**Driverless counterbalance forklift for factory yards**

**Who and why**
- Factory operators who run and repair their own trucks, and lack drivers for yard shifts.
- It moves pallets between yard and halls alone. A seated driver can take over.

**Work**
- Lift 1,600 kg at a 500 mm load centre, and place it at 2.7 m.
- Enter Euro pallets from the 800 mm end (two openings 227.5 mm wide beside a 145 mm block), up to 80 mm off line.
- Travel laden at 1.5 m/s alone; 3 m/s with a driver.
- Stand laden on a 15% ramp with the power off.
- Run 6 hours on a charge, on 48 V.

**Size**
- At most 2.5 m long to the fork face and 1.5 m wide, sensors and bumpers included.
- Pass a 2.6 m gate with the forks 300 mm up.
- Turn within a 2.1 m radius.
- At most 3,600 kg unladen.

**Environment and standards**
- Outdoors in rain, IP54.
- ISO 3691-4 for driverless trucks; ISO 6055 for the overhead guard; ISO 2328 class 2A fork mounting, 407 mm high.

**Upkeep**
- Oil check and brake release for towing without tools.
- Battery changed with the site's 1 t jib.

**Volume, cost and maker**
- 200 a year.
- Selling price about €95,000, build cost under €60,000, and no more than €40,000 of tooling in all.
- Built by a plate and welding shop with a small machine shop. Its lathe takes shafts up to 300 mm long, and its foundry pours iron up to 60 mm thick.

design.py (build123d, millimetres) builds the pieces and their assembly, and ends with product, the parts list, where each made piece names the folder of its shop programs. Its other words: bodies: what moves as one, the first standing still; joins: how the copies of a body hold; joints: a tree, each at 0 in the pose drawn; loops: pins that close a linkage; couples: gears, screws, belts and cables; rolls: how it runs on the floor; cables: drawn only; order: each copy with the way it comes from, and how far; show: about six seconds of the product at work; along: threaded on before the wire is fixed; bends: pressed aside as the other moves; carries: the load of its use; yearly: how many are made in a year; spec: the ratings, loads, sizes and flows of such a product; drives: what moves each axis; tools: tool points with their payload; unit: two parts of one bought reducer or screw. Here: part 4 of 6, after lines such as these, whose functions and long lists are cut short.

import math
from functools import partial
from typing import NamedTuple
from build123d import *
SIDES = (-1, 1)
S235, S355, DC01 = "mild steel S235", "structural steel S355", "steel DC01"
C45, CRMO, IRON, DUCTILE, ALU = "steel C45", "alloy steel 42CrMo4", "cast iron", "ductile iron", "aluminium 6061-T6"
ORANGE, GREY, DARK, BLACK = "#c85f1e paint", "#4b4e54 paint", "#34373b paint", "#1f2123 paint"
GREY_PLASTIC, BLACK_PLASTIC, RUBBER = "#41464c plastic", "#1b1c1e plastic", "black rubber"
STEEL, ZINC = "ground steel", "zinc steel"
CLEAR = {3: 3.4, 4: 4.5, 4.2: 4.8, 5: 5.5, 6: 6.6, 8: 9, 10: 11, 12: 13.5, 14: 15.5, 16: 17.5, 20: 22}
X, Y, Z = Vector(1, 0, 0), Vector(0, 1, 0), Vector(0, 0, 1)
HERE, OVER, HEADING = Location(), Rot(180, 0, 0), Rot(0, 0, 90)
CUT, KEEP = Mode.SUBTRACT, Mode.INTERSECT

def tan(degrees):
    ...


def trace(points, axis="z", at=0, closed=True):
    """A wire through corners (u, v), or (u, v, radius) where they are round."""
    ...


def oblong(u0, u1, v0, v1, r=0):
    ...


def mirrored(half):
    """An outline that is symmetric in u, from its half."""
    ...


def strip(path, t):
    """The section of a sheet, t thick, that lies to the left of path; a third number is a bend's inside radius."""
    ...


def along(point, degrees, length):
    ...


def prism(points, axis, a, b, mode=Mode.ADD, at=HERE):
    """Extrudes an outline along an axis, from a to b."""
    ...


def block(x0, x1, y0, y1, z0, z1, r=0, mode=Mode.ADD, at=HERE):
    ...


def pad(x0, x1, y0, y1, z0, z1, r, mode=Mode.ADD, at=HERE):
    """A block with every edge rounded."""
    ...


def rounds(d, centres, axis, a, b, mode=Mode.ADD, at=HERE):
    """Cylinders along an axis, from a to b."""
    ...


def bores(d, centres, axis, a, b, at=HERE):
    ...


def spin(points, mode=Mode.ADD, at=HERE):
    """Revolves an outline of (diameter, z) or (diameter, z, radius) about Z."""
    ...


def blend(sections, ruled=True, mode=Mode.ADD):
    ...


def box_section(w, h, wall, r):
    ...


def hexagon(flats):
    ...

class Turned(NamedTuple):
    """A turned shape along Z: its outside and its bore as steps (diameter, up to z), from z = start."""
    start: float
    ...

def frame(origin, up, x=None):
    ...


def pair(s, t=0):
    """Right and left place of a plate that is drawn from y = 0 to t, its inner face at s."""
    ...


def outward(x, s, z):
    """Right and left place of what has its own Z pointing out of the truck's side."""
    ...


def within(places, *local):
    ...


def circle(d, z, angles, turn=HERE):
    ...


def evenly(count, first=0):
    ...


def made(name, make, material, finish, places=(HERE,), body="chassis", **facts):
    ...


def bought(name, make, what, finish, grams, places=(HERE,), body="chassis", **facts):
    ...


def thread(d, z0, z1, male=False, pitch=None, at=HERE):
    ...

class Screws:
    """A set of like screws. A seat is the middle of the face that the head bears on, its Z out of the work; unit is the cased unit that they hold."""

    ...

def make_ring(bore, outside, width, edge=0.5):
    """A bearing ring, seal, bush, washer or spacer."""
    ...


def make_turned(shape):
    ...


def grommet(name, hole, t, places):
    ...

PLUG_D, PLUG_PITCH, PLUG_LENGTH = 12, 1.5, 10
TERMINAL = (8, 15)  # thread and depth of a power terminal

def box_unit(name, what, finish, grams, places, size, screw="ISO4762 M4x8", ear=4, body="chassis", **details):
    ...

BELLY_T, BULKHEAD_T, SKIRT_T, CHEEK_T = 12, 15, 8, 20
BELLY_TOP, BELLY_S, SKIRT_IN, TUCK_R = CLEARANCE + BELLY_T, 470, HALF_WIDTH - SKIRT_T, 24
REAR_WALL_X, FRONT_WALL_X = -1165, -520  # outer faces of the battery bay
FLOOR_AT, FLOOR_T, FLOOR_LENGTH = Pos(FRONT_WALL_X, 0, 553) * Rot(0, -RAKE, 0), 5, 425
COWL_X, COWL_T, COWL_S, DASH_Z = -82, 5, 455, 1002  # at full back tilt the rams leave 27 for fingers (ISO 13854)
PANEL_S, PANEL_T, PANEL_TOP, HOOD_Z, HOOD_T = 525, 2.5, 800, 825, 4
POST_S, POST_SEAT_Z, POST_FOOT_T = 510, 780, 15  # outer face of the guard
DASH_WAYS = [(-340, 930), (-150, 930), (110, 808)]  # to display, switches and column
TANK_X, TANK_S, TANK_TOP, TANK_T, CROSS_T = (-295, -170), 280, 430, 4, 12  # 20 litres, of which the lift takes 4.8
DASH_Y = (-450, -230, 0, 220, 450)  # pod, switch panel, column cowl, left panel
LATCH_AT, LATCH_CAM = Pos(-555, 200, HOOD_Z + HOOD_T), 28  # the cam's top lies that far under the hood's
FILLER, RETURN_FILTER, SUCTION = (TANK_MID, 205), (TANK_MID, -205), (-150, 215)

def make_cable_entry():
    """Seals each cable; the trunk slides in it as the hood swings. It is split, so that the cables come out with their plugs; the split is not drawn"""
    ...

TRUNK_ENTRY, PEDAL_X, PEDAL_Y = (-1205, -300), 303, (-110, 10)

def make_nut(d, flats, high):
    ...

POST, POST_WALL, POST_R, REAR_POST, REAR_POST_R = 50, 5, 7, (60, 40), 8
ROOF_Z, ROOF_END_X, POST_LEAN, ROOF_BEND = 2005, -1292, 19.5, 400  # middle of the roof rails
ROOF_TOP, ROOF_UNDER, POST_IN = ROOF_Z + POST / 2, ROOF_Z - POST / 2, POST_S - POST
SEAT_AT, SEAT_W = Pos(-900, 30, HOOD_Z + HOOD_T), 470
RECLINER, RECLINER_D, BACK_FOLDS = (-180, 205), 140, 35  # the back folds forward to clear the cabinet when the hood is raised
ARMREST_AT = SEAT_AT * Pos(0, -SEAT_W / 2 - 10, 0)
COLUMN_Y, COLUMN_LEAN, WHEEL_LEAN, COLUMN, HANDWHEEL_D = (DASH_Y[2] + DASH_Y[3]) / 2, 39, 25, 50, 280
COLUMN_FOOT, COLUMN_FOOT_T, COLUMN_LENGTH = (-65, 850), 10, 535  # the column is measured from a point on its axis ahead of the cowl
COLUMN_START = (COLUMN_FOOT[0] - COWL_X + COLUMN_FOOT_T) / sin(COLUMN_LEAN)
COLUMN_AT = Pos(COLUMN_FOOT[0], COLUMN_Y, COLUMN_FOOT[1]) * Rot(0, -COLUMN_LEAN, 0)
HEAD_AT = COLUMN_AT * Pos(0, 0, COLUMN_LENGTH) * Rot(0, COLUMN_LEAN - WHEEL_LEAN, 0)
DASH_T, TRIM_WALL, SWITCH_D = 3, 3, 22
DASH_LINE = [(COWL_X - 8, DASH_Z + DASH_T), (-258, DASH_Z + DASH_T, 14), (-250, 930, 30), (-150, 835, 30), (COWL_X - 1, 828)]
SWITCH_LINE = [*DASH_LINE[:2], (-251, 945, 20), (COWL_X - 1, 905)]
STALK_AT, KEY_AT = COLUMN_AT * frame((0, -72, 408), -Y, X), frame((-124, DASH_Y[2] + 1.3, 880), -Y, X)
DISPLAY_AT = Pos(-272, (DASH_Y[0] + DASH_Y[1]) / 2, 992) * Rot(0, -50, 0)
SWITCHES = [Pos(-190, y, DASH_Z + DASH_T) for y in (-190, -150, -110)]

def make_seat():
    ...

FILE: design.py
def make_seat_back():
    rows = [(190, -225, -135, 190), (215, -238, -125, 218), (330, -268, -120, 226), (420, -290, -145, 224), (490, -305, -195, 212), (550, -318, -250, 185), (590, -322, -280, 130)]  # z, back, front, half width
    with BuildPart() as back:
        blend([trace([(x0, -s, 18), (x1, -s, 18), (x1 - 0.22 * (x1 - x0), 0, 250), (x1, s, 18), (x0, s, 18)], "z", z) for z, x0, x1, s in rows], ruled=False)
        bores(RECLINER_D + 0.2, [RECLINER], "y", -SEAT_W, SEAT_W)
        prism([RECLINER, (RECLINER[0], 264), along((RECLINER[0], 264), BACK_FOLDS, 150), (-57, RECLINER[1])], "y", -SEAT_W, SEAT_W, CUT)
        for side in SIDES:
            rounds(22, [(-205, 365)], "y", *sorted((side * 200, side * 229)))  # screw of the back's frame
    return back.part


def make_belt_reel():
    with BuildPart() as reel:
        prism(oblong(-26, 26, -18, 30, 12), "z", 0, 4)
        pad(-32, 32, 22, 100, 0, 62, 8)
        block(-1, 1, 100, 118, 7, 55)
        pad(-6, 6, 118, 142, 2, 60, 4)
        block(-1.5, 1.5, 142, 178, 19, 43)
        bores(CLEAR[10], [(0, 0)], "z", 0, 4)
    return reel.part


def make_belt_buckle():
    with BuildPart() as buckle:
        prism(oblong(-14, 14, -16, 75, 10), "z", 0, 4)
        pad(-20, 20, 64, 120, -14, 10, 5)
        block(-13, 13, 100, 120, -1, 3, mode=CUT)
        bores(CLEAR[10], [(0, 0)], "z", 0, 4)
    return buckle.part


def make_armrest():
    with BuildPart() as arm:
        prism([(-175, 130, 20), (-40, 118, 25), (-40, 250, 30), (-175, 245, 20)], "y", -30, 0)  # bracket on the seat
        prism([(-110, 185, 20), (75, 240, 20), (60, 298, 20), (-115, 245, 20)], "y", -68, -32)  # upper link
        prism([(-40, 125, 20), (175, 160, 20), (170, 235, 20), (-40, 180, 20)], "y", -68, -28)  # lower link
        prism([(40, 240, 15), (170, 165, 25), (205, 200, 15), (205, 296), (35, 300)], "y", -84, -22)  # carrier
        block(-45, 260, -75, -15, 295, 340)
        prism([(-172, 335, 10), (240, 318, 10), (245, 288, 6), (440, 262, 20), (458, 290, 10), (455, 338, 10), (235, 375, 10), (-172, 398, 10)], "y", -95, 10)
        pad(-170, 205, -93, 8, 380, 420, 17)
        for k in range(4):  # fingertip levers
            pad(245, 300, -86 + 23 * k, -70 + 23 * k, 360, 392, 6)
        rounds(34, [(-98, 217), (0, 150), (70, 265), (165, 196)], "y", -90, -40)  # pivots
        rounds(16, [(-98, 217), (0, 150), (165, 196)], "y", -95, -90)  # their bolts' heads
        pad(-225, -165, -110, -60, 145, 235, 10)  # plug of its lead
        block(-175, -120, -70, -20, 165, 190)
        rounds(56, [(-50, 195)], "x", 200, 235)  # clamping knob
        rounds(20, [(405, -55)], "z", 335, 360)
        rounds(18, [(345, -15)], "z", 345, 362)  # horn button
        ARMREST_SCREWS.clear(ARMREST_AT)
    return arm.part


def make_mushroom(d, high, stem):
    with BuildPart() as head:
        spin([(0, 0), (stem, 0), (stem, 0.4 * high), (d, 0.4 * high), (d, 0.85 * high, 0.3 * high), (0.4 * d, high, d / 2), (0, high)])
    return head.part


def make_column_tube():
    foot, head = (COLUMN / 2 * tan(a) for a in (90 - COLUMN_LEAN, COLUMN_LEAN - WHEEL_LEAN))
    with BuildPart() as tube:
        extrude(Pos(0, 0, -50) * box_section(COLUMN, COLUMN, 4, 6), amount=COLUMN_LENGTH + 100, dir=Z)
        prism([(-COLUMN / 2, COLUMN_START - foot), (COLUMN / 2, COLUMN_START + foot), (COLUMN / 2, COLUMN_LENGTH - head), (-COLUMN / 2, COLUMN_LENGTH + head)], "y", -COLUMN, COLUMN, KEEP)
        bores(22, [(0, COLUMN_START + 20)], "x", -COLUMN / 2, 0)  # the helm's lead
        SHROUD_SCREWS.tap(COLUMN_AT)
    return tube.part


def make_column_foot():
    with BuildPart() as plate:
        prism(oblong(COLUMN_Y - 62, COLUMN_Y + 62, 829, 939, 8), "x", COWL_X - COLUMN_FOOT_T, COWL_X)
        COLUMN_SCREWS.tap()
    return plate.part


def make_column_head():
    with BuildPart() as plate:
        block(-41, 41, -COLUMN / 2, COLUMN / 2, 0, 6, r=4)
        bores(20, [(0, 0)], "z", 0, 6)
        HELM_SCREWS.tap(HEAD_AT)
    return plate.part


def make_helm():
    with BuildPart() as helm:
        block(-41, 41, -28, 28, 6, 10, r=8)
        rounds(56, [(0, 0)], "z", 10, 40)
        bores(20.1, [(0, 0)], "z", 15, 40)
        HELM_SCREWS.clear(HEAD_AT)
    return helm.part


def make_handwheel():
    rim, z = HANDWHEEL_D / 2 - 13, 98
    with BuildPart() as wheel:
        spin(oblong(2 * rim - 26, 2 * rim + 26, z - 13.5, z + 13.5, 12.5))
        spin([(0, 43), (60, 43), (112, 66, 10), (104, 88, 12), (0, 88)])
        for place in circle(0, 0, (85, 180, 275)):
            prism([(35, 58), (rim, z - 7), (rim, z + 5), (35, 80)], "y", -14, 14, at=place)
        spin([(0, 0), (20, 0), (18, 26), (46, 34, 8), (42, 58, 12), (0, 58)], at=Pos(*along((0, 0), 168, rim - 22), z - 8))  # spinner knob
        bores(20, [(0, 0)], "z", 43, 70)
    return wheel.part


SHROUD_ROWS = [(215, -62, 78, 76), (330, -62, 74, 74), (440, -64, 70, 70), (515, -62, 62, 64), (548, -54, 50, 56)]  # along the column: back, front, half width


def make_column_shroud():
    with BuildPart() as shroud:
        for wall, mode in ((0, Mode.ADD), (TRIM_WALL, CUT)):
            blend([trace(oblong(x0 + wall, x1 - wall, wall - s, s - wall, 28 - wall), "z", z) for z, x0, x1, s in SHROUD_ROWS], False, mode)
        for side in SIDES:
            prism([(side * COLUMN / 2, 335), (side * 72.5, 280), (side * 71.5, 365), (side * COLUMN / 2, 365)], "x", -13, 13)  # bosses onto the tube
        SHROUD_SCREWS.clear(COLUMN_AT)
        SHROUD_SCREWS.cut(13, 1, COLUMN_AT, -60)
        bores(SWITCH_D + 0.3, [(0, 0)], "z", -10, 5, COLUMN_AT.inverse() * STALK_AT)
        prism(oblong(-30, 30, 484, 512, 13), "y", -68, -63, CUT)  # blank for a second stalk
        prism(oblong(-30, 30, 484, 512, 13), "y", -63, -60)
    return shroud.part


def trim_bosses(y0, y1):
    """Bosses for the tapping screws that come through the cowl, on both side walls."""
    for y, wall in ((y0 + 12, y0 + 2), (y1 - 12, y1 - 2)):
        for z in TRIM_Z:
            block(COWL_X - 25, COWL_X, min(y - 7, wall), max(y + 7, wall), z - 7, z + 7)
    TRIM_SCREWS.cut(3.4, 20, start=COWL_T)


def make_column_cowl():
    y0, y1 = DASH_Y[2:4]
    rows = [(790, -215, 6), (860, -262, 2), (950, -290, 0), (1045, -290, 0)]  # z, back, set in
    with BuildPart() as cowl:
        blend([trace([(COWL_X, y0 + e), (COWL_X, y1 - e), (x, y1 - e, 55), (x, y0 + e, 55)], "z", z) for z, x, e in rows])
        blend([trace([(COWL_X + 5, y0 + e + TRIM_WALL), (COWL_X + 5, y1 - e - TRIM_WALL), (x + 3.5, y1 - e - TRIM_WALL, 52), (x + 3.5, y0 + e + TRIM_WALL, 52)], "z", z) for z, x, e in rows], mode=CUT)
        prism([(-300, 955), (-235, 962, 60), (-140, 1042, 15), (COWL_X + 1, 1008), (COWL_X + 1, 1060), (-300, 1060)], "y", y0 - 1, y1 + 1, CUT)
        trim_bosses(y0, y1)
        bores(SWITCH_D + 0.3, [(0, 0)], "z", -10, 5, KEY_AT)
    return cowl.part


def make_display_pod():
    y0, y1 = DASH_Y[:2]
    top, low = ((DISPLAY_AT * Pos(u, 0, 0)).position for u in (80, -80))
    line = [(COWL_X, 1010), (-175, 1010, 20), (top.X, top.Z, 12), (low.X, low.Z, 12), (-235, 868, 25), (COWL_X, 890)]
    with BuildPart() as pod:
        prism(line, "y", y0, y1)
        fillet([e for e in pod.edges() if e.bounding_box().size.Y < 0.1 and e.center().X < COWL_X - 1], 8)
        inner = strip([(COWL_X + 5, 1010), *((x, z, r - TRIM_WALL) for x, z, r in line[1:-1]), (COWL_X + 5, 890)], TRIM_WALL)[len(line):]
        prism(inner, "y", y0 + TRIM_WALL + 1, y1 - TRIM_WALL - 1, CUT)
        block(-71, 71, -92, 92, -1, 5, r=18, at=DISPLAY_AT)  # rim round the display
        block(-64, 64, -85, 85, 0, 5, r=12, mode=CUT, at=DISPLAY_AT)
        block(-50.3, 50.3, -62.3, 62.3, -6, 1, mode=CUT, at=DISPLAY_AT)
        prism(strip([(-300, 922), (COWL_X, 960)], 1.5), "y", y0, y0 + 1, CUT)  # seam of its upper and lower shell
        trim_bosses(y0, y1)
    return pod.part


def make_display():
    with BuildPart() as display:
        block(-50, 50, -62, 62, -28, 0)
        prism(mirrored([(62, -14), (63, -TRIM_WALL - 0.1)]), "x", -12, 12)  # spring clips
        block(-62, 62, -75, 75, 0, 6, r=10)
        block(-25, 48, -52, 52, 4, 6, r=3, mode=CUT)
        rounds(12, [(-44, 26 * k) for k in range(-2, 3)], "z", 6, 8)
    return display.part


def dash_panel(line, y0, y1, switches=()):
    with BuildPart() as panel:
        prism(strip(line, DASH_T), "y", y0 + 0.5, y1 - 0.5)
        for place in switches:
            block(-19.1, 19.1, -11.1, 11.1, -DASH_T, 0, mode=CUT, at=place)
        DASH_SCREWS.clear()
    return panel.part


def make_switch_panel():
    return dash_panel(SWITCH_LINE, *DASH_Y[1:3], SWITCHES)


def make_left_dash_panel():
    return dash_panel(DASH_LINE, *DASH_Y[3:5])


def make_dash_end():
    with BuildPart() as end:
        prism(strip(DASH_LINE, DASH_T)[:len(DASH_LINE)], "y", DASH_Y[4] - 0.5, DASH_Y[4] - 0.5 + DASH_T)
    return end.part


def make_rocker():
    with BuildPart() as rocker:
        block(-19, 19, -11, 11, -28, 0)
        prism([(-25, 0), (25, 0), (25, 4), (0, 5), (-23, 10), (-25, 4)], "y", -13, 13)
        prism(mirrored([(19, -10), (19.6, -DASH_T - 0.1)]), "y", -5, 5)  # catches
    return rocker.part


def snap_in_switch(grip):
    spin([(0, -30), (SWITCH_D, -30), (SWITCH_D, -12), (SWITCH_D + 1.3, -grip), (SWITCH_D, -grip), (SWITCH_D, 0), (32, 0), (30, 6), (0, 6)])


def make_stalk():
    with BuildPart() as stalk:
        snap_in_switch(5)
        spin([(0, 0), (10, 0), (10, 48), (22, 62, 8), (20, 96, 7), (0, 96)], at=Pos(0, 0, 3) * Rot(-18, 8, 0))
    return stalk.part


def make_key_switch():
    with BuildPart() as switch:
        snap_in_switch(3.6)
        prism(oblong(-12, 12, 5, 38, 8), "x", -2, 2)  # key
    return switch.part


def make_pedal():
    with BuildPart() as pedal:
        block(-80, 80, -34, 34, 0, 4, r=6)
        prism([(-50, 4), (45, 4), (20, 48), (62, 92), (52, 102), (-50, 14)], "y", -32, 32)
        bores(CLEAR[5], [(-68, 0), (70, 0)], "z", 0, 4)
    return pedal.part


TRIM_Z, PEDALS = (905, 972), [FLOOR_AT * Pos(PEDAL_X, y, 0) for y in PEDAL_Y]
SEAT_SCREWS = Screws("Seat screw", "ISO4762 M8x20", within([SEAT_AT], *(Pos(x, y, -HOOD_T) * OVER for x in (-150, 150) for y in (-130, 130))), "hood")
ARMREST_SCREWS = Screws("Armrest screw", "ISO4017 M12x50", within([ARMREST_AT], *(frame((x, -30, z), -Y) for x, z in ((-115, 150), (-72, 145)))), "hood")
BELT_ENDS = [SEAT_AT * frame((x, side * (SEAT_W / 2 + 10), z), Y * side, X * -side) for side, x, z in zip(SIDES, (-6, -60), (190, 155))]  # buckle, reel
BELT_BOLTS = Screws("Belt bolt", "ISO4017 M10x25", within(BELT_ENDS, Pos(0, 0, 4)), "hood")
SHROUD_SCREWS = Screws("Shroud screw", "ISO7380 M4x16", within([COLUMN_AT], *(frame((0, side * (COLUMN / 2 + 11), 352), Y * side) for side in SIDES)), finish="blackened steel")
COLUMN_SCREWS = Screws("Column screw", "ISO4762 M8x16", [frame((COWL_X + COWL_T, COLUMN_Y + side * 48, z), X) for side in SIDES for z in (844, 924)])
HELM_SCREWS = Screws("Helm screw", "ISO4762 M5x10", within([HEAD_AT], Pos(-34, 0, 10), Pos(34, 0, 10)))
TRIM_SCREWS = Screws("Trim screw", "TAPPING 4.2x19", [frame((COWL_X + COWL_T, y, z), X) for y0, y1 in (DASH_Y[:2], DASH_Y[2:4]) for y in (y0 + 12, y1 - 12) for z in TRIM_Z])
DASH_SCREWS = Screws("Dash screw", "ISO7380 M5x10", [Pos(COWL_X - 33, y, DASH_Z + DASH_T) for y0, y1 in (DASH_Y[1:3], DASH_Y[3:5]) for y in (y0 + 35, y1 - 35)], finish="blackened steel")
PEDAL_SCREWS = Screws("Pedal screw", "ISO4762 M5x10", within(PEDALS, Pos(-68, 0, 4), Pos(70, 0, 4)))
DRIVER_SEAT = "suspension seat with seat switch, belt anchorages to ISO 24135 and a folding back on a locking recliner"
ARMREST, HELM = "armrest with fingertip levers, horn button and emergency stop, CAN, 24 V", "steer-by-wire helm sensor with friction brake, CAN, 24 V"

bought("Seat", make_seat, DRIVER_SEAT, "#1d1e20 plastic", 18500, [SEAT_AT], "hood", threads=SEAT_SCREWS.threads(HOOD_T, SEAT_AT) + ARMREST_SCREWS.threads(30, SEAT_AT) + BELT_BOLTS.threads(4, SEAT_AT))
bought("Seat back", make_seat_back, DRIVER_SEAT, "#1d1e20 plastic", 5500, [SEAT_AT], "seat back")
bought("Belt buckle", make_belt_buckle, "lap belt buckle on a steel strap, with switch, ISO 24135", BLACK_PLASTIC, 190, BELT_ENDS[:1], "hood")
bought("Belt reel", make_belt_reel, "retractable lap belt 48 wide with its tongue, ISO 24135", BLACK_PLASTIC, 620, BELT_ENDS[1:], "hood")
bought("Armrest", make_armrest, ARMREST, "#26282b plastic", 7500, [ARMREST_AT], "hood")
bought("Armrest stop button", partial(make_mushroom, 40, 20, 20), ARMREST, "#c0281e plastic", 15, [ARMREST_AT * Pos(405, -55, 360)], "hood")
made("Column tube", make_column_tube, S235, DARK, [COLUMN_AT])
made("Column foot", make_column_foot, S235, DARK)
made("Column head", make_column_head, S235, DARK, [HEAD_AT])
bought("Helm", make_helm, HELM, "aluminium", 420, [HEAD_AT])
bought("Helm shaft", partial(make_turned, Turned(15.2, [(20, 70)])), HELM, STEEL, 130, [HEAD_AT], "handwheel")
bought("Handwheel", make_handwheel, "steering wheel 280 with spinner knob, splined bore 20", "#2c2f32 plastic", 1100, [HEAD_AT], "handwheel")
made("Column shroud", make_column_shroud, "ASA", GREY_PLASTIC, [COLUMN_AT])
bought("Shroud washer", partial(make_ring, 4.3, 12, 1, 0.1), "large or penny washer ISO7093 M4, 12 x 1, zinc steel", ZINC, 1, within(SHROUD_SCREWS.seats, Pos(0, 0, -1)))
made("Column cowl", make_column_cowl, "ASA", GREY_PLASTIC)
made("Display pod", make_display_pod, "ASA", GREY_PLASTIC)
made("Switch panel", make_switch_panel, "ABS", GREY_PLASTIC)
made("Left dash panel", make_left_dash_panel, "ABS", GREY_PLASTIC)
made("Dash end", make_dash_end, "ABS", GREY_PLASTIC)
bought("Display", make_display, "snap-in colour display 4.3 inch with keys, CAN, 24 V 4 W", BLACK_PLASTIC, 380, [DISPLAY_AT], inside="#5b7077 plastic")
bought("Stalk", make_stalk, "snap-in stalk switch for the indicators, 12 V", BLACK_PLASTIC, 45, [STALK_AT])
bought("Key switch", make_key_switch, "snap-in key switch, off, manual and automatic, 24 V", BLACK_PLASTIC, 55, [KEY_AT])
bought("Lamp switch", make_rocker, "vehicle rocker switch 38 x 22, 12 V 10 A", BLACK_PLASTIC, 22, SWITCHES)
bought("Pedal", make_pedal, "floor pedal with Hall sensor and plug, 12 V", BLACK_PLASTIC, 700, PEDALS)

# ================================================================ battery, hydraulics and power electrics
BATTERY, POWER_PLATE_T, CHARGE_PLUG = (605, 830, 645), 10, (-680, 270)
BUS_BAR, BUS_Z, LINK_Z, POWER_Z = (24, 5), (-30, 30), -26, 666  # copper, 120 mm2; heights from the units' middle
PUMP_AT = Pos(-412, -60, BELLY_TOP)


def make_battery():
    """It is charged in place. To change it, the side panels and the hood come off and its two plugs are pulled; a jib through the guard's side lifts it 470 by its eyes and takes it out to the left."""
    front = FRONT_WALL_X - BULKHEAD_T
    with BuildPart() as battery:
        block(front - BATTERY[0], front, -BATTERY[1] / 2, BATTERY[1] / 2, BELLY_TOP, BELLY_TOP + BATTERY[2], r=8)
        block(-1110, -1030, -405, -305, BELLY_TOP + BATTERY[2], BELLY_TOP + BATTERY[2] + 56, r=6)  # DIN 320 plug, the isolator
        block(CHARGE_PLUG[0] - 40, CHARGE_PLUG[0] + 40, CHARGE_PLUG[1] - 50, CHARGE_PLUG[1], BELLY_TOP + BATTERY[2], BELLY_TOP + BATTERY[2] + 50, r=6)  # charging plug with its pilot contacts
        for x in (-980, -700):  # lifting eyes
            prism(oblong(x - 40, x + 40, BELLY_TOP + BATTERY[2] - 20, BELLY_TOP + BATTERY[2] + 50, 20), "y", -5, 5)
            bores(25, [(x, BELLY_TOP + BATTERY[2] + 22)], "y", -5, 5)
        BATTERY_BOLTS.tap()
    return battery.part


def make_pump_motor():
    with BuildPart() as motor:
        block(-100, 100, -50, 322, 0, 10, r=8)
        block(-55, 55, 30, 230, 10, 40)
        rounds(190, [(0, 125)], "y", -20, 285)
        rounds(120, [(0, 125)], "y", -45, -20)
        block(-45, 45, -135, -45, 78, 172, r=10)  # gear pump
        block(-40, 40, 195, 285, 205, 245, r=6)  # terminal box
        PUMP_SCREWS.clear(PUMP_AT)
    return motor.part


def make_valve_block():
    with BuildPart() as valves:
        block(-85, 85, -75, 75, 0, 12, r=6)
        block(-60, 60, -55, 55, 12, 75, r=3)
        rounds(32, [(40 * k, 0) for k in (-1, 0, 1)], "z", 75, 125)  # coils: lift, tilt, side shift
        rounds(22, [(28 * k - 42, z) for k in range(4) for z in (28, 58)], "y", -72, -55)  # ports
        VALVE_SCREWS.clear(VALVES_AT)
        bores(PLUG_D, [(0, 0)], "z", -PLUG_LENGTH - 3, 0, LOAD_SENSOR_PORT)
    return valves.part


def make_tank_fitting(high, deep):
    with BuildPart() as fitting:
        Turned(-deep, [(38, 0), (84, 4), (54, high)]).turn()
        bores(CLEAR[4], [(-35, 0), (35, 0)], "z", 0, 4)
    return fitting.part


def make_horn():
    with BuildPart() as horn:
        block(-75, 12, -12, 12, 0, 3, r=10)
        spin([(0, 3), (40, 3), (46, 18), (90, 20), (90, 28, 2), (62, 28), (60, 34), (0, 34)], at=Pos(-62, 0, 0))
        bores(CLEAR[8], [(0, 0)], "z", 0, 3)
    return horn.part


def make_strainer():
    """An elbow on the suction pipe, with its mesh turned away from the return."""
    with BuildPart() as strainer:
        rounds(40, [(0, 0)], "x", -12, 30)
        rounds(30, [(12, 0)], "y", 0, 45)
        rounds(56, [(12, 0)], "y", 40, 150)
        bores(29.6, [(0, 0)], "x", -12, 0)
        bores(26, [(0, 0)], "x", 0, 26)
        bores(22, [(12, 0)], "y", 0, 145)
    return strainer.part


def copper_bar(ys):
    with BuildPart() as bar:
        prism(oblong(min(ys) - 14, max(ys) + 14, -BUS_BAR[0] / 2, BUS_BAR[0] / 2, 3), "x", -BUS_BAR[1], 0)
        bores(CLEAR[TERMINAL[0]], [(y, 0) for y in ys], "x", -BUS_BAR[1], 0)
    return bar.part


def make_bus_bar():
    return copper_bar(INVERTER_Y)


def make_link_bar():
    return copper_bar((CONTACTOR_Y, FUSE_Y))


def bar_cover(ys):
    """Grips the bar's edges, and covers it and its screws."""
    y0, y1, half, deep = min(ys) - 14, max(ys) + 14, BUS_BAR[0] / 2, BUS_BAR[1] + 6.5
    with BuildPart() as cover:
        prism(oblong(y0 - 2, y1 + 2, -half - 2, half + 2, 5), "x", -deep - 2, 0)
        prism(oblong(y0, y1, -half, half, 3), "x", -deep, 0, CUT)
    return cover.part


def make_power_plate():
    with BuildPart() as plate:
        prism(oblong(-433, 433, 570, 762, 8), "x", REAR_WALL_X - POWER_PLATE_T, REAR_WALL_X)
        POWER_PLATE_SCREWS.clear()
        for screws in POWER_SCREWS:
            screws.tap()
    return plate.part


def on_power_plate(y):
    return frame((REAR_WALL_X - POWER_PLATE_T, y, POWER_Z), -X, Z)


VALVES_AT, TANK_FITTINGS = frame((FRONT_WALL_X, -302, 700), X, Y), [Pos(*at, TANK_TOP) for at in (FILLER, RETURN_FILTER)]
BATTERY_BOLTS = Screws("Battery bolt", "ISO4017 M12x35", [frame((FRONT_WALL_X, y, z), X) for y in (-130, 130) for z in (395, 505)])
PUMP_SCREWS = Screws("Pump screw", "ISO4017 M10x20", within([PUMP_AT], *(Pos(x, y, 10) for x in (-80, 80) for y in (-35, 305))))
VALVE_SCREWS = Screws("Valve screw", "ISO4762 M8x25", within([VALVES_AT], *(Pos(x, y, 12) for x in (-73, 73) for y in (-62, 62))))
FILLER_SCREWS, FILTER_SCREWS = (Screws("Tank fitting screw", "ISO4762 M4x8", within([place], Pos(-35, 0, 4), Pos(35, 0, 4))) for place in TANK_FITTINGS)
POWER_PLATE_SCREWS = Screws("Power plate screw", "ISO4017 M8x20", [frame((REAR_WALL_X - POWER_PLATE_T, y, z), -X) for y in (-421, -90, 421) for z in (585, 747)])  # with the hood off a spanner reaches them, and the panel lifts out
INVERTER_Y, CONTACTOR_Y, FUSE_Y, STEERING_DRIVER_Y = (40, 185, 330), -380, -302, -215  # inverters: left motor, right motor, pump
INVERTER_HIGH, SWITCHGEAR_HIGH, LOAD_SENSOR_PORT = 70, 78, frame((0, 55, 45), Y)
POWER_SCREWS = [
    box_unit("Inverter", "AC motor inverter 48 V 350 A, CAN, IP65, with timed current limit, brake and valve outputs", "#25282c plastic", 2600, [on_power_plate(y) for y in INVERTER_Y], (150, 135, INVERTER_HIGH), "ISO4762 M6x16", 8, fins=4, terminals=BUS_Z),
    box_unit("Steering driver", "steering motor controller 48 V 60 A, CAN", "#25282c plastic", 900, [on_power_plate(STEERING_DRIVER_Y)], (130, 85, 42), "ISO4762 M5x12", fins=3),
    box_unit("Contactor", "sealed main contactor 48 V 400 A with mirror contact, coil 24 V 12 W, IP66", BLACK_PLASTIC, 950, [on_power_plate(CONTACTOR_Y)], (110, 66, SWITCHGEAR_HIGH), "ISO4762 M5x12", terminals=[LINK_Z]),
    box_unit("Fuse block", "fuse and terminal block, its fuses and the trunk's plug drawn from above: 355 A traction and pump, 60 A steering, 15 A control", "#a33d1c plastic", 620, [on_power_plate(FUSE_Y)], (120, 70, SWITCHGEAR_HIGH), "ISO4762 M5x12", terminals=[LINK_Z])]
BUS_BARS, LINK_BAR_AT = [on_power_plate(0) * Pos(z, 0, INVERTER_HIGH) for z in BUS_Z], on_power_plate(0) * Pos(LINK_Z, 0, SWITCHGEAR_HIGH)
TERMINAL_SCREWS = Screws("Terminal screw", "ISO4017 M8x16", [Pos(0, y, 0) * bar * Pos(0, 0, BUS_BAR[1]) for bar, ys in (*((bar, INVERTER_Y) for bar in BUS_BARS), (LINK_BAR_AT, (CONTACTOR_Y, FUSE_Y))) for y in ys])
BAR_COVER, HORN_AT = "push-on insulating boot for a bus bar 24 x 5, EPDM", frame((FRONT_WALL_X, 215, 515), X, Z)
HORN_SCREW = Screws("Horn screw", "ISO4017 M8x16", [HORN_AT * Pos(0, 0, 3)])

FRONT_JUNCTION_SCREWS = box_unit("Front junction", "harness junction box, IP67, 12 ways", BLACK_PLASTIC, 320, [frame((FRONT_WALL_X, 0, 450), X, Y)], (140, 80, 40), "ISO4762 M5x12")

bought("Battery", make_battery, "LiFePO4 battery 48 V 450 Ah in a ballasted case 830 wide (DIN 43531), with main fuse, BMS protection and thermistors", DARK, 650000, threads=BATTERY_BOLTS.threads(BULKHEAD_T))
bought("Pump motor", make_pump_motor, "AC pump motor 48 V 9.2 kW with gear pump 11 cc", BLACK, 42000, [PUMP_AT])
# the rated load stands on 126 bar; with 10% of friction and the hose's loss it rises on 142, and a 110% test load on 153; the lift's relief opens at 1850 kg, and the truck tips at 2450
bought("Valve block", make_valve_block, "proportional valve block 24 V, all closed without current: lift with lowering brake and its own relief at 160 bar, tilt with holding valve, side shift, main relief 180 bar", ZINC, 9500, [VALVES_AT],
       threads=[thread(PLUG_D, 0, -PLUG_LENGTH - 3, pitch=PLUG_PITCH, at=LOAD_SENSOR_PORT)])
bought("Load sensor", partial(make_turned, Turned(-PLUG_LENGTH, [(PLUG_D, 0), (22, 32), (16, 42)])), "pressure transducer 250 bar, M12x1.5, two channels, 24 V", "stainless steel", 70, [VALVES_AT * LOAD_SENSOR_PORT],
       threads=[thread(PLUG_D, 0, -PLUG_LENGTH, True, PLUG_PITCH)])
bought("Filler", partial(make_tank_fitting, 45, 60), "oil filler with breather, dipstick and gasket", BLACK_PLASTIC, 150, TANK_FITTINGS[:1])
bought("Return filter", partial(make_tank_fitting, 40, 230), "tank top return filter 15 micron, with gasket and down pipe", "aluminium", 600, TANK_FITTINGS[1:])  # it ends 120 under the lowest oil level
bought("Suction pipe", partial(make_turned, Turned(-60, [(29.7, 0), (42, 6), (26, 22)], [(20, 22)])), "weld-in suction pipe with hose tail 25", STEEL, 200, [frame((TANK_X[0] + 5, *SUCTION), -X)], material=S235)
bought("Strainer", make_strainer, "push-on suction strainer 100 micron with elbow, 50 l/min", "stainless steel", 180, [Pos(TANK_X[0] + 65, *SUCTION)], material="PA6")
made("Power plate", make_power_plate, ALU, "aluminium")
made("Bus bar", make_bus_bar, "copper", "tin", [Pos(bar.position) for bar in BUS_BARS])
made("Link bar", make_link_bar, "copper", "tin", [Pos(LINK_BAR_AT.position)])
bought("Bus bar cover", partial(bar_cover, INVERTER_Y), BAR_COVER, RUBBER, 45, [Pos(bar.position) for bar in BUS_BARS], material="rubber EPDM")
bought("Link bar cover", partial(bar_cover, (CONTACTOR_Y, FUSE_Y)), BAR_COVER, RUBBER, 16, [Pos(LINK_BAR_AT.position)], material="rubber EPDM")
bought("Horn", make_horn, "disc horn 90 on its strap, 12 V 1.5 A, 105 dB", BLACK, 260, [HORN_AT])

# ================================================================ control cabinet
CABINET_X, CABINET_S, CABINET_Z, CABINET_R, CABINET_T = (-1467, -1335), 370, (1085, 1755), 45, 2
DOOR_GAP, GASKET_T, RIM_T, MOUNT_T, BRACKET_T = 3.5, 5, 5, 4, 6  # the gasket is squeezed 30%
CABINET_MID, CABINET_HALF = sum(CABINET_Z) / 2, (CABINET_Z[1] - CABINET_Z[0]) / 2
SIDE_X, LOUVRE_Z, STOP_Z, START_Z, SPEAKER_Z = -1402, 1626, 1492, 1392, 1285
DOOR_X, DOOR_FACE, DOOR_CREASE, DOOR_T = CABINET_X[0] - DOOR_GAP - 3, -1557, 260, 3
LOCK_S, LOCK_X, LOCK_Z, DOOR_HINGE = 320, -1490, (1232, 1598), (CABINET_X[0] - DOOR_GAP / 2, CABINET_S + 5.75)
MOUNT_X, TRUNK_EXIT, ROOF_EXIT = CABINET_X[1] - CABINET_T - 12 - MOUNT_T, (-1385, -285), (-346, 1692)
ANTENNA_X, ANTENNA_BLOCK, ANTENNA_S = -1425, (124, 360, 30), (197, 267, 326)


def cabinet_line(inset):
    return oblong(inset - CABINET_S, CABINET_S - inset, CABINET_Z[0] + inset, CABINET_Z[1] - inset, CABINET_R - inset)


def make_cabinet_wrap():
    s, (low, high), r = CABINET_S, CABINET_Z, CABINET_R - CABINET_T
    with BuildPart() as wrap:
        prism(strip([(0.25, low), (s, low, r), (s, high, r), (-s, high, r), (-s, low, r), (-0.25, low)], CABINET_T), "x", *CABINET_X)
        prism(oblong(SIDE_X - 42, SIDE_X + 42, LOUVRE_Z - 36, LOUVRE_Z + 36, 6), "y", -s, s, CUT)
        bores(16, [(SIDE_X, STOP_Z), (SIDE_X, START_Z)], "y", -s, CABINET_T - s)
        bores(4, [along((SIDE_X, SPEAKER_Z), a, 10 * ring) for ring in (1, 2, 3) for a in evenly(6 * ring)], "y", -s, CABINET_T - s)
        bores(32, [TRUNK_EXIT], "z", low, low + CABINET_T)
        bores(16, [(ANTENNA_X, side * v) for side in SIDES for v in ANTENNA_S[:2]], "z", high - CABINET_T, high)
        bores(7, [(ANTENNA_X, side * (ANTENNA_S[2] - 5)) for side in SIDES], "z", high - CABINET_T, high)
        for screws in (ANTENNA_BLOCK_SCREWS, LOUVRE_SCREWS, BUTTON_BOX_SCREWS, SPEAKER_SCREWS):
            screws.clear()
    return wrap.part


def make_cabinet_back():
    with BuildPart() as back:
        prism(cabinet_line(CABINET_T), "x", CABINET_X[1] - CABINET_T, CABINET_X[1])
        bores(20, [ROOF_EXIT], "x", CABINET_X[1] - CABINET_T, CABINET_X[1])
        CABINET_SCREWS.clear()
    return back.part


def make_cabinet_rim():
    """The door's gasket lands on it, and the locks' cams catch behind its tabs."""
    with BuildPart() as rim:
        prism(cabinet_line(CABINET_T), "x", CABINET_X[0], CABINET_X[0] + RIM_T)
        prism(cabinet_line(17), "x", CABINET_X[0], CABINET_X[0] + RIM_T, CUT)
        for z in LOCK_Z:
            prism(oblong(8 - CABINET_S, -LOCK_S - 18, z - 30, z + 30, 4), "x", CABINET_X[0], CABINET_X[0] + RIM_T)
    return rim.part


def make_cabinet_bracket():
    with BuildPart() as bracket:
        prism(strip([(-1288, -POST_S + REAR_POST[1]), (CABINET_X[1], -POST_S + REAR_POST[1], BRACKET_T), (CABINET_X[1], -280)][::-1], BRACKET_T), "z", -255, 255)
        CABINET_SCREWS.tap(CABINET_BRACKETS[0])
    return bracket.part


def make_mounting_plate():
    with BuildPart() as plate:
        prism(oblong(-322, 322, CABINET_Z[0] + 45, CABINET_Z[1] - 40, 8), "x", MOUNT_X, MOUNT_X + MOUNT_T)
        CABINET_SCREWS.clear()
        for screws in CONTROL_SCREWS:
            screws.tap()
        add([place * Solid.make_cylinder(2, 6, Plane((0, 0, -6))) for place in BOARD_POSTS], mode=CUT)
    return plate.part


def make_door_frame():
    with BuildPart() as ring:
        prism(cabinet_line(0), "x", DOOR_X, DOOR_X + 3)
        prism(oblong(-290, 290, CABINET_Z[0] + 35, CABINET_Z[1] - 35, 20), "x", DOOR_X, DOOR_X + 3, CUT)
        bores(19.5, [(-LOCK_S, z) for z in LOCK_Z], "x", DOOR_X, DOOR_X + 3)
    return ring.part


def make_door_gasket():
    with BuildPart() as gasket:
        prism(cabinet_line(4), "x", DOOR_X + 3, DOOR_X + 3 + GASKET_T)
        prism(cabinet_line(14), "x", DOOR_X + 3, DOOR_X + 3 + GASKET_T, CUT)
    return gasket.part

def door_form():
    """The door's inside, run on past its rim."""
    rim, face, floor, half = DOOR_X + 12, DOOR_FACE + DOOR_T, LOCK_X + DOOR_T, 26 + DOOR_T
    slope = (DOOR_X - 14 - DOOR_FACE) / (CABINET_S - DOOR_CREASE)
    with BuildPart() as recess:  # for a lock
        blend([trace(oblong(-450, half + grow - LOCK_S, -half - grow, half + grow, half + grow - 1), "x", x) for x, grow in ((floor, 0), (floor - 80, 5))])
        fillet(recess.edges().group_by(Axis.X)[-1], 6)
    with BuildPart() as form:
        blend([trace(cabinet_line(DOOR_T + (DOOR_X - x) * tan(3)), "x", x) for x in (rim, face)])
        prism([(x, y, r) for y, x, r in mirrored([(400, rim + 50, 0), (400, face + (400 - DOOR_CREASE) * slope, 0), (DOOR_CREASE, face, 17)])], "z", 1000, 1800, KEEP)
        fillet([e for e in form.edges() if e.bounding_box().max.X < rim - 5 and (abs(e.center().Z - CABINET_MID) > CABINET_HALF - CABINET_R or abs(e.center().Y) > CABINET_S - 10)], 10)
        add([Pos(0, 0, z) * recess.part for z in LOCK_Z], mode=CUT)
        fillet(form.edges(Select.NEW), 3)
    return form.part


def make_door_shell():
    with BuildPart() as shell:
        add(door_form())
        offset(amount=DOOR_T)
        add(door_form(), mode=CUT)
        split(bisect_by=Plane.YZ.offset(DOOR_X - 0.1), keep=Keep.BOTTOM)  # glue line
        bores(19.5, [(-LOCK_S, z) for z in LOCK_Z], "x", LOCK_X, LOCK_X + 5)
    return shell.part


def make_lock_body():
    with BuildPart() as lock:
        Turned(-27, [(19, 0), (27, 7)], [(12.1, 7)], 0.5).turn()
    return lock.part


def make_lock_plug():
    with BuildPart() as plug:
        Turned(-28, [(12, 8)], edge=0.3).turn()
        block(-4, 4, -4, 4, -32, -28)
        CAM_SCREWS.tap(LOCKS[0])
        block(-3, 3, -9, 9, 8, 14, r=2)
    return plug.part


def make_lock_cam():
    with BuildPart() as cam:
        block(-10, 32, -10, 10, -32, -28, r=9)
        block(-4, 4, -4, 4, -32, -28, mode=CUT)
        for side in SIDES:  # ramps that draw the door in
            prism([(side * 2, -28), (side * 10, -28), (side * 10, -30.5)], "x", 14, 32, CUT)
    return cam.part


def make_hinge_half(pin):
    with BuildPart() as half:
        if pin:
            spin([(0, -30), (8, -28), (12, -22), (12, 0), (7, 0), (7, 18), (0, 18)])
            block(0, 6, CABINET_S - DOOR_HINGE[1], 0, -22, 0)  # its welding flat
        else:
            spin([(7.1, 0.1), (12, 0.1), (12, 22), (8, 28), (0, 30), (0, 20), (7.1, 20)])
    return half.part


def make_louvre():
    with BuildPart() as louvre:
        block(-58, 58, -56, 56, 0, 9, r=3)
        for k in range(11):
            block(-54, 54, 9.5 * k - 49.5, 9.5 * k - 45.5, 5, 9, mode=CUT)
        block(-41, 41, -35, 35, -26, 0, r=6)  # fan and filter
        LOUVRE_SCREWS.tap(LOUVRES[0])
    return louvre.part


def make_button_box(size, place):
    with BuildPart() as box:
        for inset, z0, z1 in ((0, 0, 24), (1, 24, 25.5), (0, 25.5, 46)):  # base, seam, cover
            block(inset - size / 2, size / 2 - inset, inset - size / 2, size / 2 - inset, z0, z1, r=6 - inset)
        bores(8, [(u * (size / 2 - 8), v * (size / 2 - 8)) for u in SIDES for v in SIDES], "z", 40, 46)
        BUTTON_BOX_SCREWS.tap(place)
    return box.part


def make_speaker():
    with BuildPart() as speaker:
        block(-45, 45, -45, 45, 0, 12, r=6)
        rounds(60, [(0, 0)], "z", 12, 34)
        bores(68, [(0, 0)], "z", 0, 4)
        SPEAKER_SCREWS.tap(SPEAKER_AT)
    return speaker.part


def make_antenna_block():
    inner, outer, high = ANTENNA_BLOCK
    with BuildPart() as bar:
        block(-25, 25, inner, outer, 0, high)
        bores(12, [(0, s) for s in ANTENNA_S], "z", 0, high)
        ANTENNA_BLOCK_SCREWS.tap(ANTENNA_BLOCKS[1])
    return bar.part


def make_antenna(length, width):
    with BuildPart() as antenna:
        rounds(12, [(0, 0)], "z", -14, 0)
        rounds(16, [(0, 0)], "z", 0, 45)
        if width:
            blend([trace(oblong(-w / 2, w / 2, -5.5, 5.5, 5), "z", z) for z, w in ((45, 0.75 * width), (length, width))])
        else:
            spin([(0, 45), (12, 45), (10, length, 4), (0, length)])
    return antenna.part


def make_relay_board():
    with BuildPart() as board:
        block(-BOARD[0] / 2, BOARD[0] / 2, -BOARD[1] / 2, BOARD[1] / 2, 0, 1.6)
        bores(4.3, BOARD_HOLES, "z", 0, 1.6)
    return board.part


def make_standoff(d, flats, length):
    with BuildPart() as standoff:
        prism(hexagon(flats), "z", 0, length)
        rounds(d, [(0, 0)], "z", -6, 0)
        bores(d, [(0, 0)], "z", length - 9, length)
    return standoff.part


def on_mounting_plate(y, z):
    return frame((MOUNT_X, y, z), -X, -Y)


BOARD, BOARD_AT = (140, 110), on_mounting_plate(-170, 1245) * Pos(0, 0, 12)
BOARD_PLUGS = [(0, 47), (0, -46)]  # from the safety controller; to the terminal rail
BOARD_HOLES = [(u * (BOARD[0] / 2 - 6), v * (BOARD[1] / 2 - 6)) for u in SIDES for v in SIDES]
BOARD_POSTS = [BOARD_AT * Pos(*at, -12) for at in BOARD_HOLES]
CABINET_BRACKETS = [Pos(0, 0, CABINET_MID) * turn for turn in (HERE, OVER)]
ANTENNA_BLOCKS = [Pos(ANTENNA_X, 0, CABINET_Z[1]) * Rot(0, 0, turn) for turn in (180, 0)]
LOUVRES, (STOP_AT, START_AT) = outward(SIDE_X, CABINET_S, LOUVRE_Z), (outward(SIDE_X, CABINET_S, z)[0] for z in (STOP_Z, START_Z))
SPEAKER_AT, LOCKS = frame((SIDE_X, CABINET_T - CABINET_S, SPEAKER_Z), Y, X), [frame((LOCK_X, -LOCK_S, z), -X, -Y) for z in LOCK_Z]
HINGES = [Pos(*DOOR_HINGE, CABINET_MID + rise) for rise in (-200, 200)]
CABINET_SCREWS = Screws("Cabinet screw", "ISO4762 M6x25", [frame((MOUNT_X, side * 303, CABINET_MID + rise), -X) for side in SIDES for rise in (-230, 230)])
ANTENNA_BLOCK_SCREWS = Screws("Antenna block screw", "ISO4762 M6x16", within(ANTENNA_BLOCKS, *(Pos(0, s, -CABINET_T) * OVER for s in (150, 297))))
LOUVRE_SCREWS = Screws("Louvre screw", "ISO7380 M4x6", within(LOUVRES, *(Pos(u, 0, -CABINET_T) * OVER for u in (-50, 50))))
BUTTON_BOX_SCREWS = Screws("Button box screw", "ISO7380 M4x10", within([STOP_AT, START_AT], *(Pos(u, 0, -CABINET_T) * OVER for u in (-24, 24))))
SPEAKER_SCREWS = Screws("Speaker screw", "ISO7380 M4x10", within([SPEAKER_AT], *(Pos(u * 37, v * 37, -CABINET_T) * OVER for u in SIDES for v in SIDES)), finish="blackened steel")
QUARTER_TURNS, LOCK_CASES, LOCK_PLUGS = [*LOCKS, LATCH_AT], ["door", "door", "hood"], ["lower lock", "upper lock", "hood latch"]  # the third latches the hood
CAM_SCREWS = Screws("Cam screw", "ISO7380 M6x10", within(QUARTER_TURNS, Pos(0, 0, -32) * OVER), LOCK_PLUGS)
BOARD_SCREWS = Screws("Board screw", "ISO7380 M4x8", [BOARD_AT * Pos(*at, 1.6) for at in BOARD_HOLES])
CONTROLS = {  # what it is, finish, grams, place, size
    "Computer": ("fanless industrial computer 24 V 90 W", "#2a2d31 paint", 3800, (120, 1590), (250, 170, 80), dict(fins=12, ports=6)),
    "Vehicle controller": ("vehicle controller 24 V 10 W, CAN, 32 I/O", "aluminium", 900, (-165, 1620), (160, 110, 45), dict(fins=6, ports=4)),
    "Safety controller": ("safety controller PL d, 24 V 8 W, two channels, with delayed outputs and speed monitoring", "#d9b514 plastic", 600, (-165, 1425), (150, 100, 85), dict(ports=5)),
    "Navigation receiver": ("RTK satellite and inertial receiver 12 V 5 W", "#2f5f9e paint", 450, (30, 1400), (110, 90, 40), dict(ports=3)),
    "Network switch": ("Ethernet switch, 8 ports, 24 V 6 W", "#2a2d31 paint", 550, (205, 1400), (150, 80, 50), dict(ports=6)),
    "Router": ("5G and Wi-Fi router 12 V 10 W", "#2a2d31 paint", 450, (-10, 1235), (100, 90, 40), dict(ports=3)),
    "Terminal rail": ("terminal rail with fused ways, 48 V, 24 V and 12 V", "#8d9196 plastic", 380, (-228, 1155), (140, 36, 50), {}),
    "Converter 24 V": ("isolated DC converter 48 V to 24 V 480 W", "aluminium", 1300, (180, 1275), (180, 70, 55), dict(fins=9)),
    "Converter 12 V": ("isolated DC converter 48 V to 12 V 120 W", "aluminium", 600, (170, 1180), (140, 60, 45), dict(fins=7))}
CONTROL_SCREWS = [box_unit(name, what, finish, grams, [on_mounting_plate(*at)], size, **details) for name, (what, finish, grams, at, size, details) in CONTROLS.items()]
CAM_LOCK, DOOR_PIVOT = "quarter-turn cabinet lock 19 x 27 with cam", "lift-off barrel hinge for welding, 12 across, 60 long"
STOP_STATION, START_STATION = "emergency stop station, mushroom 90, two break contacts, 24 V", "push button station, green, one make contact, 24 V"

made("Cabinet wrap", make_cabinet_wrap, DC01, DARK)
made("Cabinet back", make_cabinet_back, DC01, DARK)
made("Cabinet rim", make_cabinet_rim, S235, DARK)
made("Cabinet bracket", make_cabinet_bracket, S235, DARK, CABINET_BRACKETS)
made("Mounting plate", make_mounting_plate, S235, ZINC)
bought("Plate spacer", partial(make_ring, 6.4, 16, 12), "aluminium spacer 6.4 x 16 x 12", "aluminium", 6, within(CABINET_SCREWS.seats, Pos(0, 0, -12 - MOUNT_T)))
made("Door frame", make_door_frame, S235, BLACK, body="door")
made("Door gasket", make_door_gasket, "foam", "black foam", body="door")
made("Door shell", make_door_shell, "ABS", "#d0793c paint", body="door")
bought("Hinge pin", partial(make_hinge_half, True), DOOR_PIVOT, DARK, 25, HINGES, material=S235)
bought("Hinge socket", partial(make_hinge_half, False), DOOR_PIVOT, DARK, 17, HINGES, "door", material=S235)
bought("Lock body", make_lock_body, CAM_LOCK, "chrome", 45, QUARTER_TURNS, LOCK_CASES, threads=[thread(19, -2, -27, True, 1)])
bought("Lock nut", partial(make_nut, 19, 22, 2.5), "hex lock nut M19x1, 22 across flats, 2.5 high", ZINC, 3, [*within(LOCKS, Pos(0, 0, LOCK_X - DOOR_X - 5.5)), LATCH_AT * Pos(0, 0, -HOOD_T - 2.5)], LOCK_CASES, threads=[thread(19, 0, 2.5, pitch=1)])
bought("Lock plug", make_lock_plug, CAM_LOCK, "chrome", 30, QUARTER_TURNS, LOCK_PLUGS, threads=CAM_SCREWS.threads(0, LOCKS[0], 1))
bought("Lock cam", make_lock_cam, "ramped cam 32 for a quarter-turn lock, square hole 8", ZINC, 20, QUARTER_TURNS, LOCK_PLUGS)
bought("Louvre", make_louvre, "filter fan 24 V 4 W with louvre 116 x 112", "#b9b4b2 plastic", 260, LOUVRES, threads=LOUVRE_SCREWS.threads(CABINET_T, LOUVRES[0], 2))  # right in, left out; the grille clips off for the mat
bought("Stop box", partial(make_button_box, 86, STOP_AT), STOP_STATION, "#d2ae12 plastic", 220, [STOP_AT], threads=BUTTON_BOX_SCREWS.threads(CABINET_T, STOP_AT, 2))
bought("Stop mushroom", partial(make_mushroom, 88, 36, 34), STOP_STATION, "#b5202c plastic", 60, [STOP_AT * Pos(0, 0, 46)])
bought("Start box", partial(make_button_box, 72, START_AT), START_STATION, "#d2ae12 plastic", 150, [START_AT], threads=BUTTON_BOX_SCREWS.threads(CABINET_T, STOP_AT, 2))
bought("Start button", partial(make_turned, Turned(0, [(30, 10), (23, 13)])), START_STATION, "#11805a plastic", 12, [START_AT * Pos(0, 0, 46)])
bought("Speaker", make_speaker, "voice warning speaker 24 V 10 W, sealed front with gasket", BLACK_PLASTIC, 240, [SPEAKER_AT], threads=SPEAKER_SCREWS.threads(CABINET_T, SPEAKER_AT))
made("Antenna block", make_antenna_block, ALU, GREY, ANTENNA_BLOCKS)  # bedded on sealant
bought("Blade antenna", partial(make_antenna, 292, 24), "5G blade antenna, M12 foot", "#4a4c50 plastic", 70, [Pos(ANTENNA_X, y, CABINET_Z[1] + ANTENNA_BLOCK[2]) for y in (-ANTENNA_S[2], ANTENNA_S[2])], threads=[thread(12, 0, -14, True)])
bought("Rod antenna", partial(make_antenna, 232, 0), "Wi-Fi rod antenna, M12 foot", BLACK_PLASTIC, 45, [Pos(ANTENNA_X, side * s, CABINET_Z[1] + ANTENNA_BLOCK[2]) for side in SIDES for s in ANTENNA_S[:2]], threads=[thread(12, 0, -14, True)])
made("Relay board", make_relay_board, "FR4", "green plastic", [BOARD_AT])
bought("Board standoff", partial(make_standoff, 4, 7, 12), "hexagon standoff M4 x 12, male and female", "brass", 4, BOARD_POSTS, threads=[thread(4, 0, -6, True), thread(4, 12, 3)])
grommet("Trunk grommet", 32, CABINET_T, [Pos(*TRUNK_EXIT, CABINET_Z[0])])
grommet("Cabinet grommet", 20, CABINET_T, [frame((CABINET_X[1] - CABINET_T, *ROOF_EXIT), X)])
bought("Hood grommet", make_cable_entry, "split cable entry grommet 50 for cables of 25, 7 and 5, IP65", RUBBER, 14, [Pos(*TRUNK_ENTRY, HOOD_Z)], "hood", material="rubber EPDM")
grommet("Cowl grommet", 24, COWL_T, [frame((COWL_X, *at), X) for at in DASH_WAYS])

# ================================================================ roof kit and lamps
ROOF_PLATE_X, ROOF_PLATE_T, ROOF_WAYS = (-1345, -1000), 5, [(-1161, side * 288) for side in SIDES]
DECK, LIDAR_X, PEDESTAL_TOP, PEDESTAL_S, PEDESTAL_T, CAP_Z, CAP_D = ROOF_TOP + ROOF_PLATE_T, -1150, 2245, 70, 5, 2335, 240
PEDESTAL_LINE = [(-1012, DECK), (-1036, 2192, 6), (-1082, PEDESTAL_TOP, 6), (-1216, PEDESTAL_TOP, 6), (-1238, 2205, 6), (-1238, DECK)]
STATUS_LAMP, POST_BUTTON = (-1272, 1850), (-1310, 1275)


def make_roof_plate():
    s, root = POST_S + ROOF_PLATE_T, POST_S - 12
    with BuildPart() as plate:
        block(*ROOF_PLATE_X, -root, root, ROOF_TOP, DECK)
        prism(strip([(s, ROOF_TOP - 32), (s, DECK, 5), (-s, DECK, 5), (-s, ROOF_TOP - 32)], ROOF_PLATE_T), "x", ROOF_PLATE_X[0], -1167)
        bores(120, [(LIDAR_X, 0)], "z", ROOF_TOP, DECK)
        bores(22, ROOF_WAYS, "z", ROOF_TOP, DECK)
        ROOF_PLATE_SCREWS.clear()
        DOME_SCREWS.clear()
        REAR_SPOT_SCREWS.tap()
        SIDE_CAMERA_SCREWS.tap()
        ROOF_JUNCTION_SCREWS.tap()
    return plate.part


def make_pedestal():
    with BuildPart() as wrap:
        prism(strip([(PEDESTAL_LINE[0][0], DECK + 0.5), *PEDESTAL_LINE[1:]], PEDESTAL_T), "y", 3 - PEDESTAL_S, PEDESTAL_S - 3)
        bores(20, [(LIDAR_X, 0)], "z", PEDESTAL_TOP - PEDESTAL_T, PEDESTAL_TOP)
        bores(5, [(p.position.X, p.position.Y) for p in CAP_POSTS], "z", PEDESTAL_TOP - PEDESTAL_T, PEDESTAL_TOP)
        LIDAR_SCREWS.clear()
    return wrap.part


def make_pedestal_side():
    with BuildPart() as side:
        prism(strip(PEDESTAL_LINE, PEDESTAL_T)[:len(PEDESTAL_LINE)], "y", 0, 3)
    return side.part


def make_lidar(place, screws):
    with BuildPart() as lidar:
        Turned(0, [(102, 20), (98, 62), (102, 78)], edge=1.5).turn()
        screws.tap(place)
    return lidar.part


def make_lidar_cap():
    with BuildPart() as cap:
        rounds(CAP_D, [(LIDAR_X, 0)], "z", CAP_Z, CAP_Z + 3)
        CAP_SCREWS.clear()
    return cap.part


def make_dome_base():
    with BuildPart() as base:
        spin([(0, 0), (34, 0), (34, 58), (60, 66), (150, 84, 6), (152, 92), (0, 92)])
        DOME_SCREWS.tap(DOMES[0])
    return base.part


def make_dome_top():
    with BuildPart() as top:
        spin([(0, 92), (152, 92), (140, 104, 12), (50, 114, 200), (0, 114)])
    return top.part


SPOT_HEAD = Pos(52, 0, 46) * Rot(0, 128, 0)


def make_beacon():
    with BuildPart() as beacon:
        block(-12, 12, -BEACON_EAR - 8, BEACON_EAR + 8, 0, 3, r=8)
        spin([(0, 0), (92, 0), (92, 22), (88, 22), (86, 58), (82, 60), (86, 62), (85, 76), (81, 78), (85, 80), (84, 100, 14), (0, 100)])
        bores(CLEAR[5], [(0, side * BEACON_EAR) for side in SIDES], "z", 0, 3)
    return beacon.part


def make_spot():
    with BuildPart() as lamp:
        block(-14, 14, -20, 20, 0, 3, r=5)
        prism([(9, 0), (14, 0), (46, 44), (30, 54), (9, 22)], "y", -14, 14)
        spin([(0, -38), (36, -38, 14), (70, -2, 20), (70, 18), (0, 18)], at=SPOT_HEAD)
        for a in (-60, -36, -12, 12, 36, 60):  # cooling ribs
            block(-36, -18, -1, 1, -34, -14, mode=CUT, at=SPOT_HEAD * Rot(0, 0, a + 180))
        rounds(10, [(0, 2)], "y", -36.5, 36.5, at=SPOT_HEAD)  # heads of its pivot screws
        bores(CLEAR[5], [(-2, 0)], "z", 0, 3)
    return lamp.part


def make_tail_lamp():
    with BuildPart() as lamp:
        block(-112, 112, -27, 27, 0, 16, r=5)
        bores(CLEAR[5], [(-104, 0), (104, 0)], "z", 0, 16)
    return lamp.part


def make_tail_lens():
    with BuildPart() as lens:
        pad(-97, 97, -27, 27, 10, 44, 6)
        block(-100, 100, -30, 30, 0, 16, mode=CUT)
        for side in SIDES:  # seams between its three chambers
            block(side * 32 - 1, side * 32 + 1, -30, 30, 42, 44, mode=CUT)
    return lens.part


def make_post_button():
    with BuildPart() as box:
        block(-26, 26, -72, 72, 0, 3, r=3)
        block(-26, 26, -38, 38, 3, 34, r=3)
        POST_BUTTON_SCREWS.clear(POST_BUTTONS[0])
    return box.part


def make_status_lamp():
    with BuildPart() as lamp:
        block(-40, 40, -46, 46, 0, 16, r=8)
        STATUS_LAMP_SCREWS.clear(STATUS_AT)
    return lamp.part


LIDAR_AT, CAP_POSTS = Pos(LIDAR_X, 0, PEDESTAL_TOP), within([Pos(LIDAR_X, 0, PEDESTAL_TOP)], *circle(117, 0, (50, 130, 270)))
DOMES, REAR_SPOTS = [Pos(-1160, side * 385, DECK) for side in SIDES], [Pos(-1308, side * 318, DECK) * Rot(0, 0, 180) for side in SIDES]
SIDE_SPOTS = [Pos(-742, side * (POST_S - POST / 2 + 2), ROOF_TOP) * Rot(0, 0, side * 90) for side in SIDES]
BEACON_AT, BEACON_EAR = Pos(-1268, -240, DECK) * Rot(0, 0, 90), 54
TAIL_LAMPS = [frame((ROOF_END_X, side * 305, ROOF_Z - 3), -X, Y) for side in SIDES]
STATUS_AT, POST_BUTTONS = outward(STATUS_LAMP[0], POST_S, STATUS_LAMP[1])[0], outward(POST_BUTTON[0], POST_S, POST_BUTTON[1])
ROOF_PLATE_SCREWS = Screws("Roof plate screw", "ISO4762 M5x10", [Pos(x, side * (POST_S - POST / 2), DECK) for side in SIDES for x in (-1275, -1230, -1185)])
LIDAR_SCREWS = Screws("Lidar screw", "ISO4762 M5x12", within([LIDAR_AT], *circle(70, -PEDESTAL_T, evenly(3), OVER)))
CAP_SCREWS = Screws("Cap screw", "ISO7380 M5x10", within(CAP_POSTS, Pos(0, 0, CAP_Z + 3 - PEDESTAL_TOP)))
DOME_SCREWS = Screws("Dome screw", "ISO4017 M12x25", within(DOMES, Pos(0, 0, -ROOF_PLATE_T) * OVER))
REAR_SPOT_SCREWS = Screws("Spot screw", "ISO4762 M5x8", [*within(REAR_SPOTS, Pos(-2, 0, 3)), *(BEACON_AT * Pos(0, side * BEACON_EAR, 3) for side in SIDES)])
SIDE_SPOT_SCREWS = Screws("Spot screw", "ISO4762 M5x8", within(SIDE_SPOTS, Pos(-2, 0, 3)))
TAIL_LAMP_SCREWS = Screws("Tail lamp screw", "ISO4762 M5x25", within(TAIL_LAMPS, Pos(-104, 0, 16), Pos(104, 0, 16)))
STATUS_LAMP_SCREWS = Screws("Status lamp screw", "ISO7380 M4x20", within([STATUS_AT], Pos(-5, -36, 16), Pos(5, 36, 16)))
POST_BUTTON_SCREWS = Screws("Post button screw", "ISO7380 M5x8", within(POST_BUTTONS, *(Pos(u, v, 3) for u in (-15, 15) for v in (-60, 60))))
SPOT, TAIL_LAMP, DOME = "LED warning spot, red, 24 V 10 W", "LED tail, stop and indicator lamp 12 V 6 W", "GNSS survey antenna 152"
STATUS, POST_STOP, LIDAR = "LED status lamp, green, 24 V 2 W", "latching emergency stop button in a surface box, two break contacts, 24 V", "multi-beam lidar 102 x 78, 12 V 10 W, Ethernet, IP67"

made("Roof plate", make_roof_plate, S235, DARK)
grommet("Roof grommet", 22, ROOF_PLATE_T, [Pos(*at, ROOF_TOP) for at in ROOF_WAYS])
made("Pedestal", make_pedestal, S235, DARK)
made("Pedestal side", make_pedestal_side, S235, DARK, pair(PEDESTAL_S - 3, 3))
made("Lidar cap", make_lidar_cap, "aluminium 5052-H32", GREY)
bought("Roof lidar", partial(make_lidar, LIDAR_AT, LIDAR_SCREWS), LIDAR, BLACK_PLASTIC, 1000, [LIDAR_AT], threads=LIDAR_SCREWS.threads(PEDESTAL_T, LIDAR_AT))
bought("Cap post", partial(make_standoff, 5, 8, CAP_Z - PEDESTAL_TOP), "hexagon standoff M5 x 90, male and female", "blackened steel", 36, CAP_POSTS, threads=[thread(5, 0, -6, True), thread(5, 90, 81)])
bought("Dome base", make_dome_base, DOME, "#34373b plastic", 380, DOMES, threads=DOME_SCREWS.threads(ROOF_PLATE_T, DOMES[0], 1))
bought("Dome top", make_dome_top, DOME, "#e4e1d8 plastic", 90, DOMES)
bought("Spot", make_spot, SPOT, BLACK_PLASTIC, 330, REAR_SPOTS + SIDE_SPOTS)
bought("Spot lens", partial(make_turned, Turned(18, [(58, 22)], edge=2)), SPOT, "#f0303a plastic", 15, within(REAR_SPOTS + SIDE_SPOTS, SPOT_HEAD))
bought("Beacon", make_beacon, "amber LED beacon 90 x 100, 24 V 6 W, IP67", "#d9811c plastic", 260, [BEACON_AT])
bought("Tail lamp", make_tail_lamp, TAIL_LAMP, BLACK_PLASTIC, 160, TAIL_LAMPS)
bought("Tail lens", make_tail_lens, TAIL_LAMP, "#e0484a plastic", 90, TAIL_LAMPS)
bought("Status lamp", make_status_lamp, STATUS, "#34373b plastic", 90, [STATUS_AT])
bought("Status lens", partial(make_turned, Turned(16, [(52, 24)], edge=3)), STATUS, "#2cf05a plastic", 15, [STATUS_AT])
bought("Post button box", make_post_button, POST_STOP, GREY, 260, POST_BUTTONS)
bought("Post button", partial(make_turned, Turned(34, [(40, 40)], edge=2)), POST_STOP, "#a5443f plastic", 10, POST_BUTTONS)
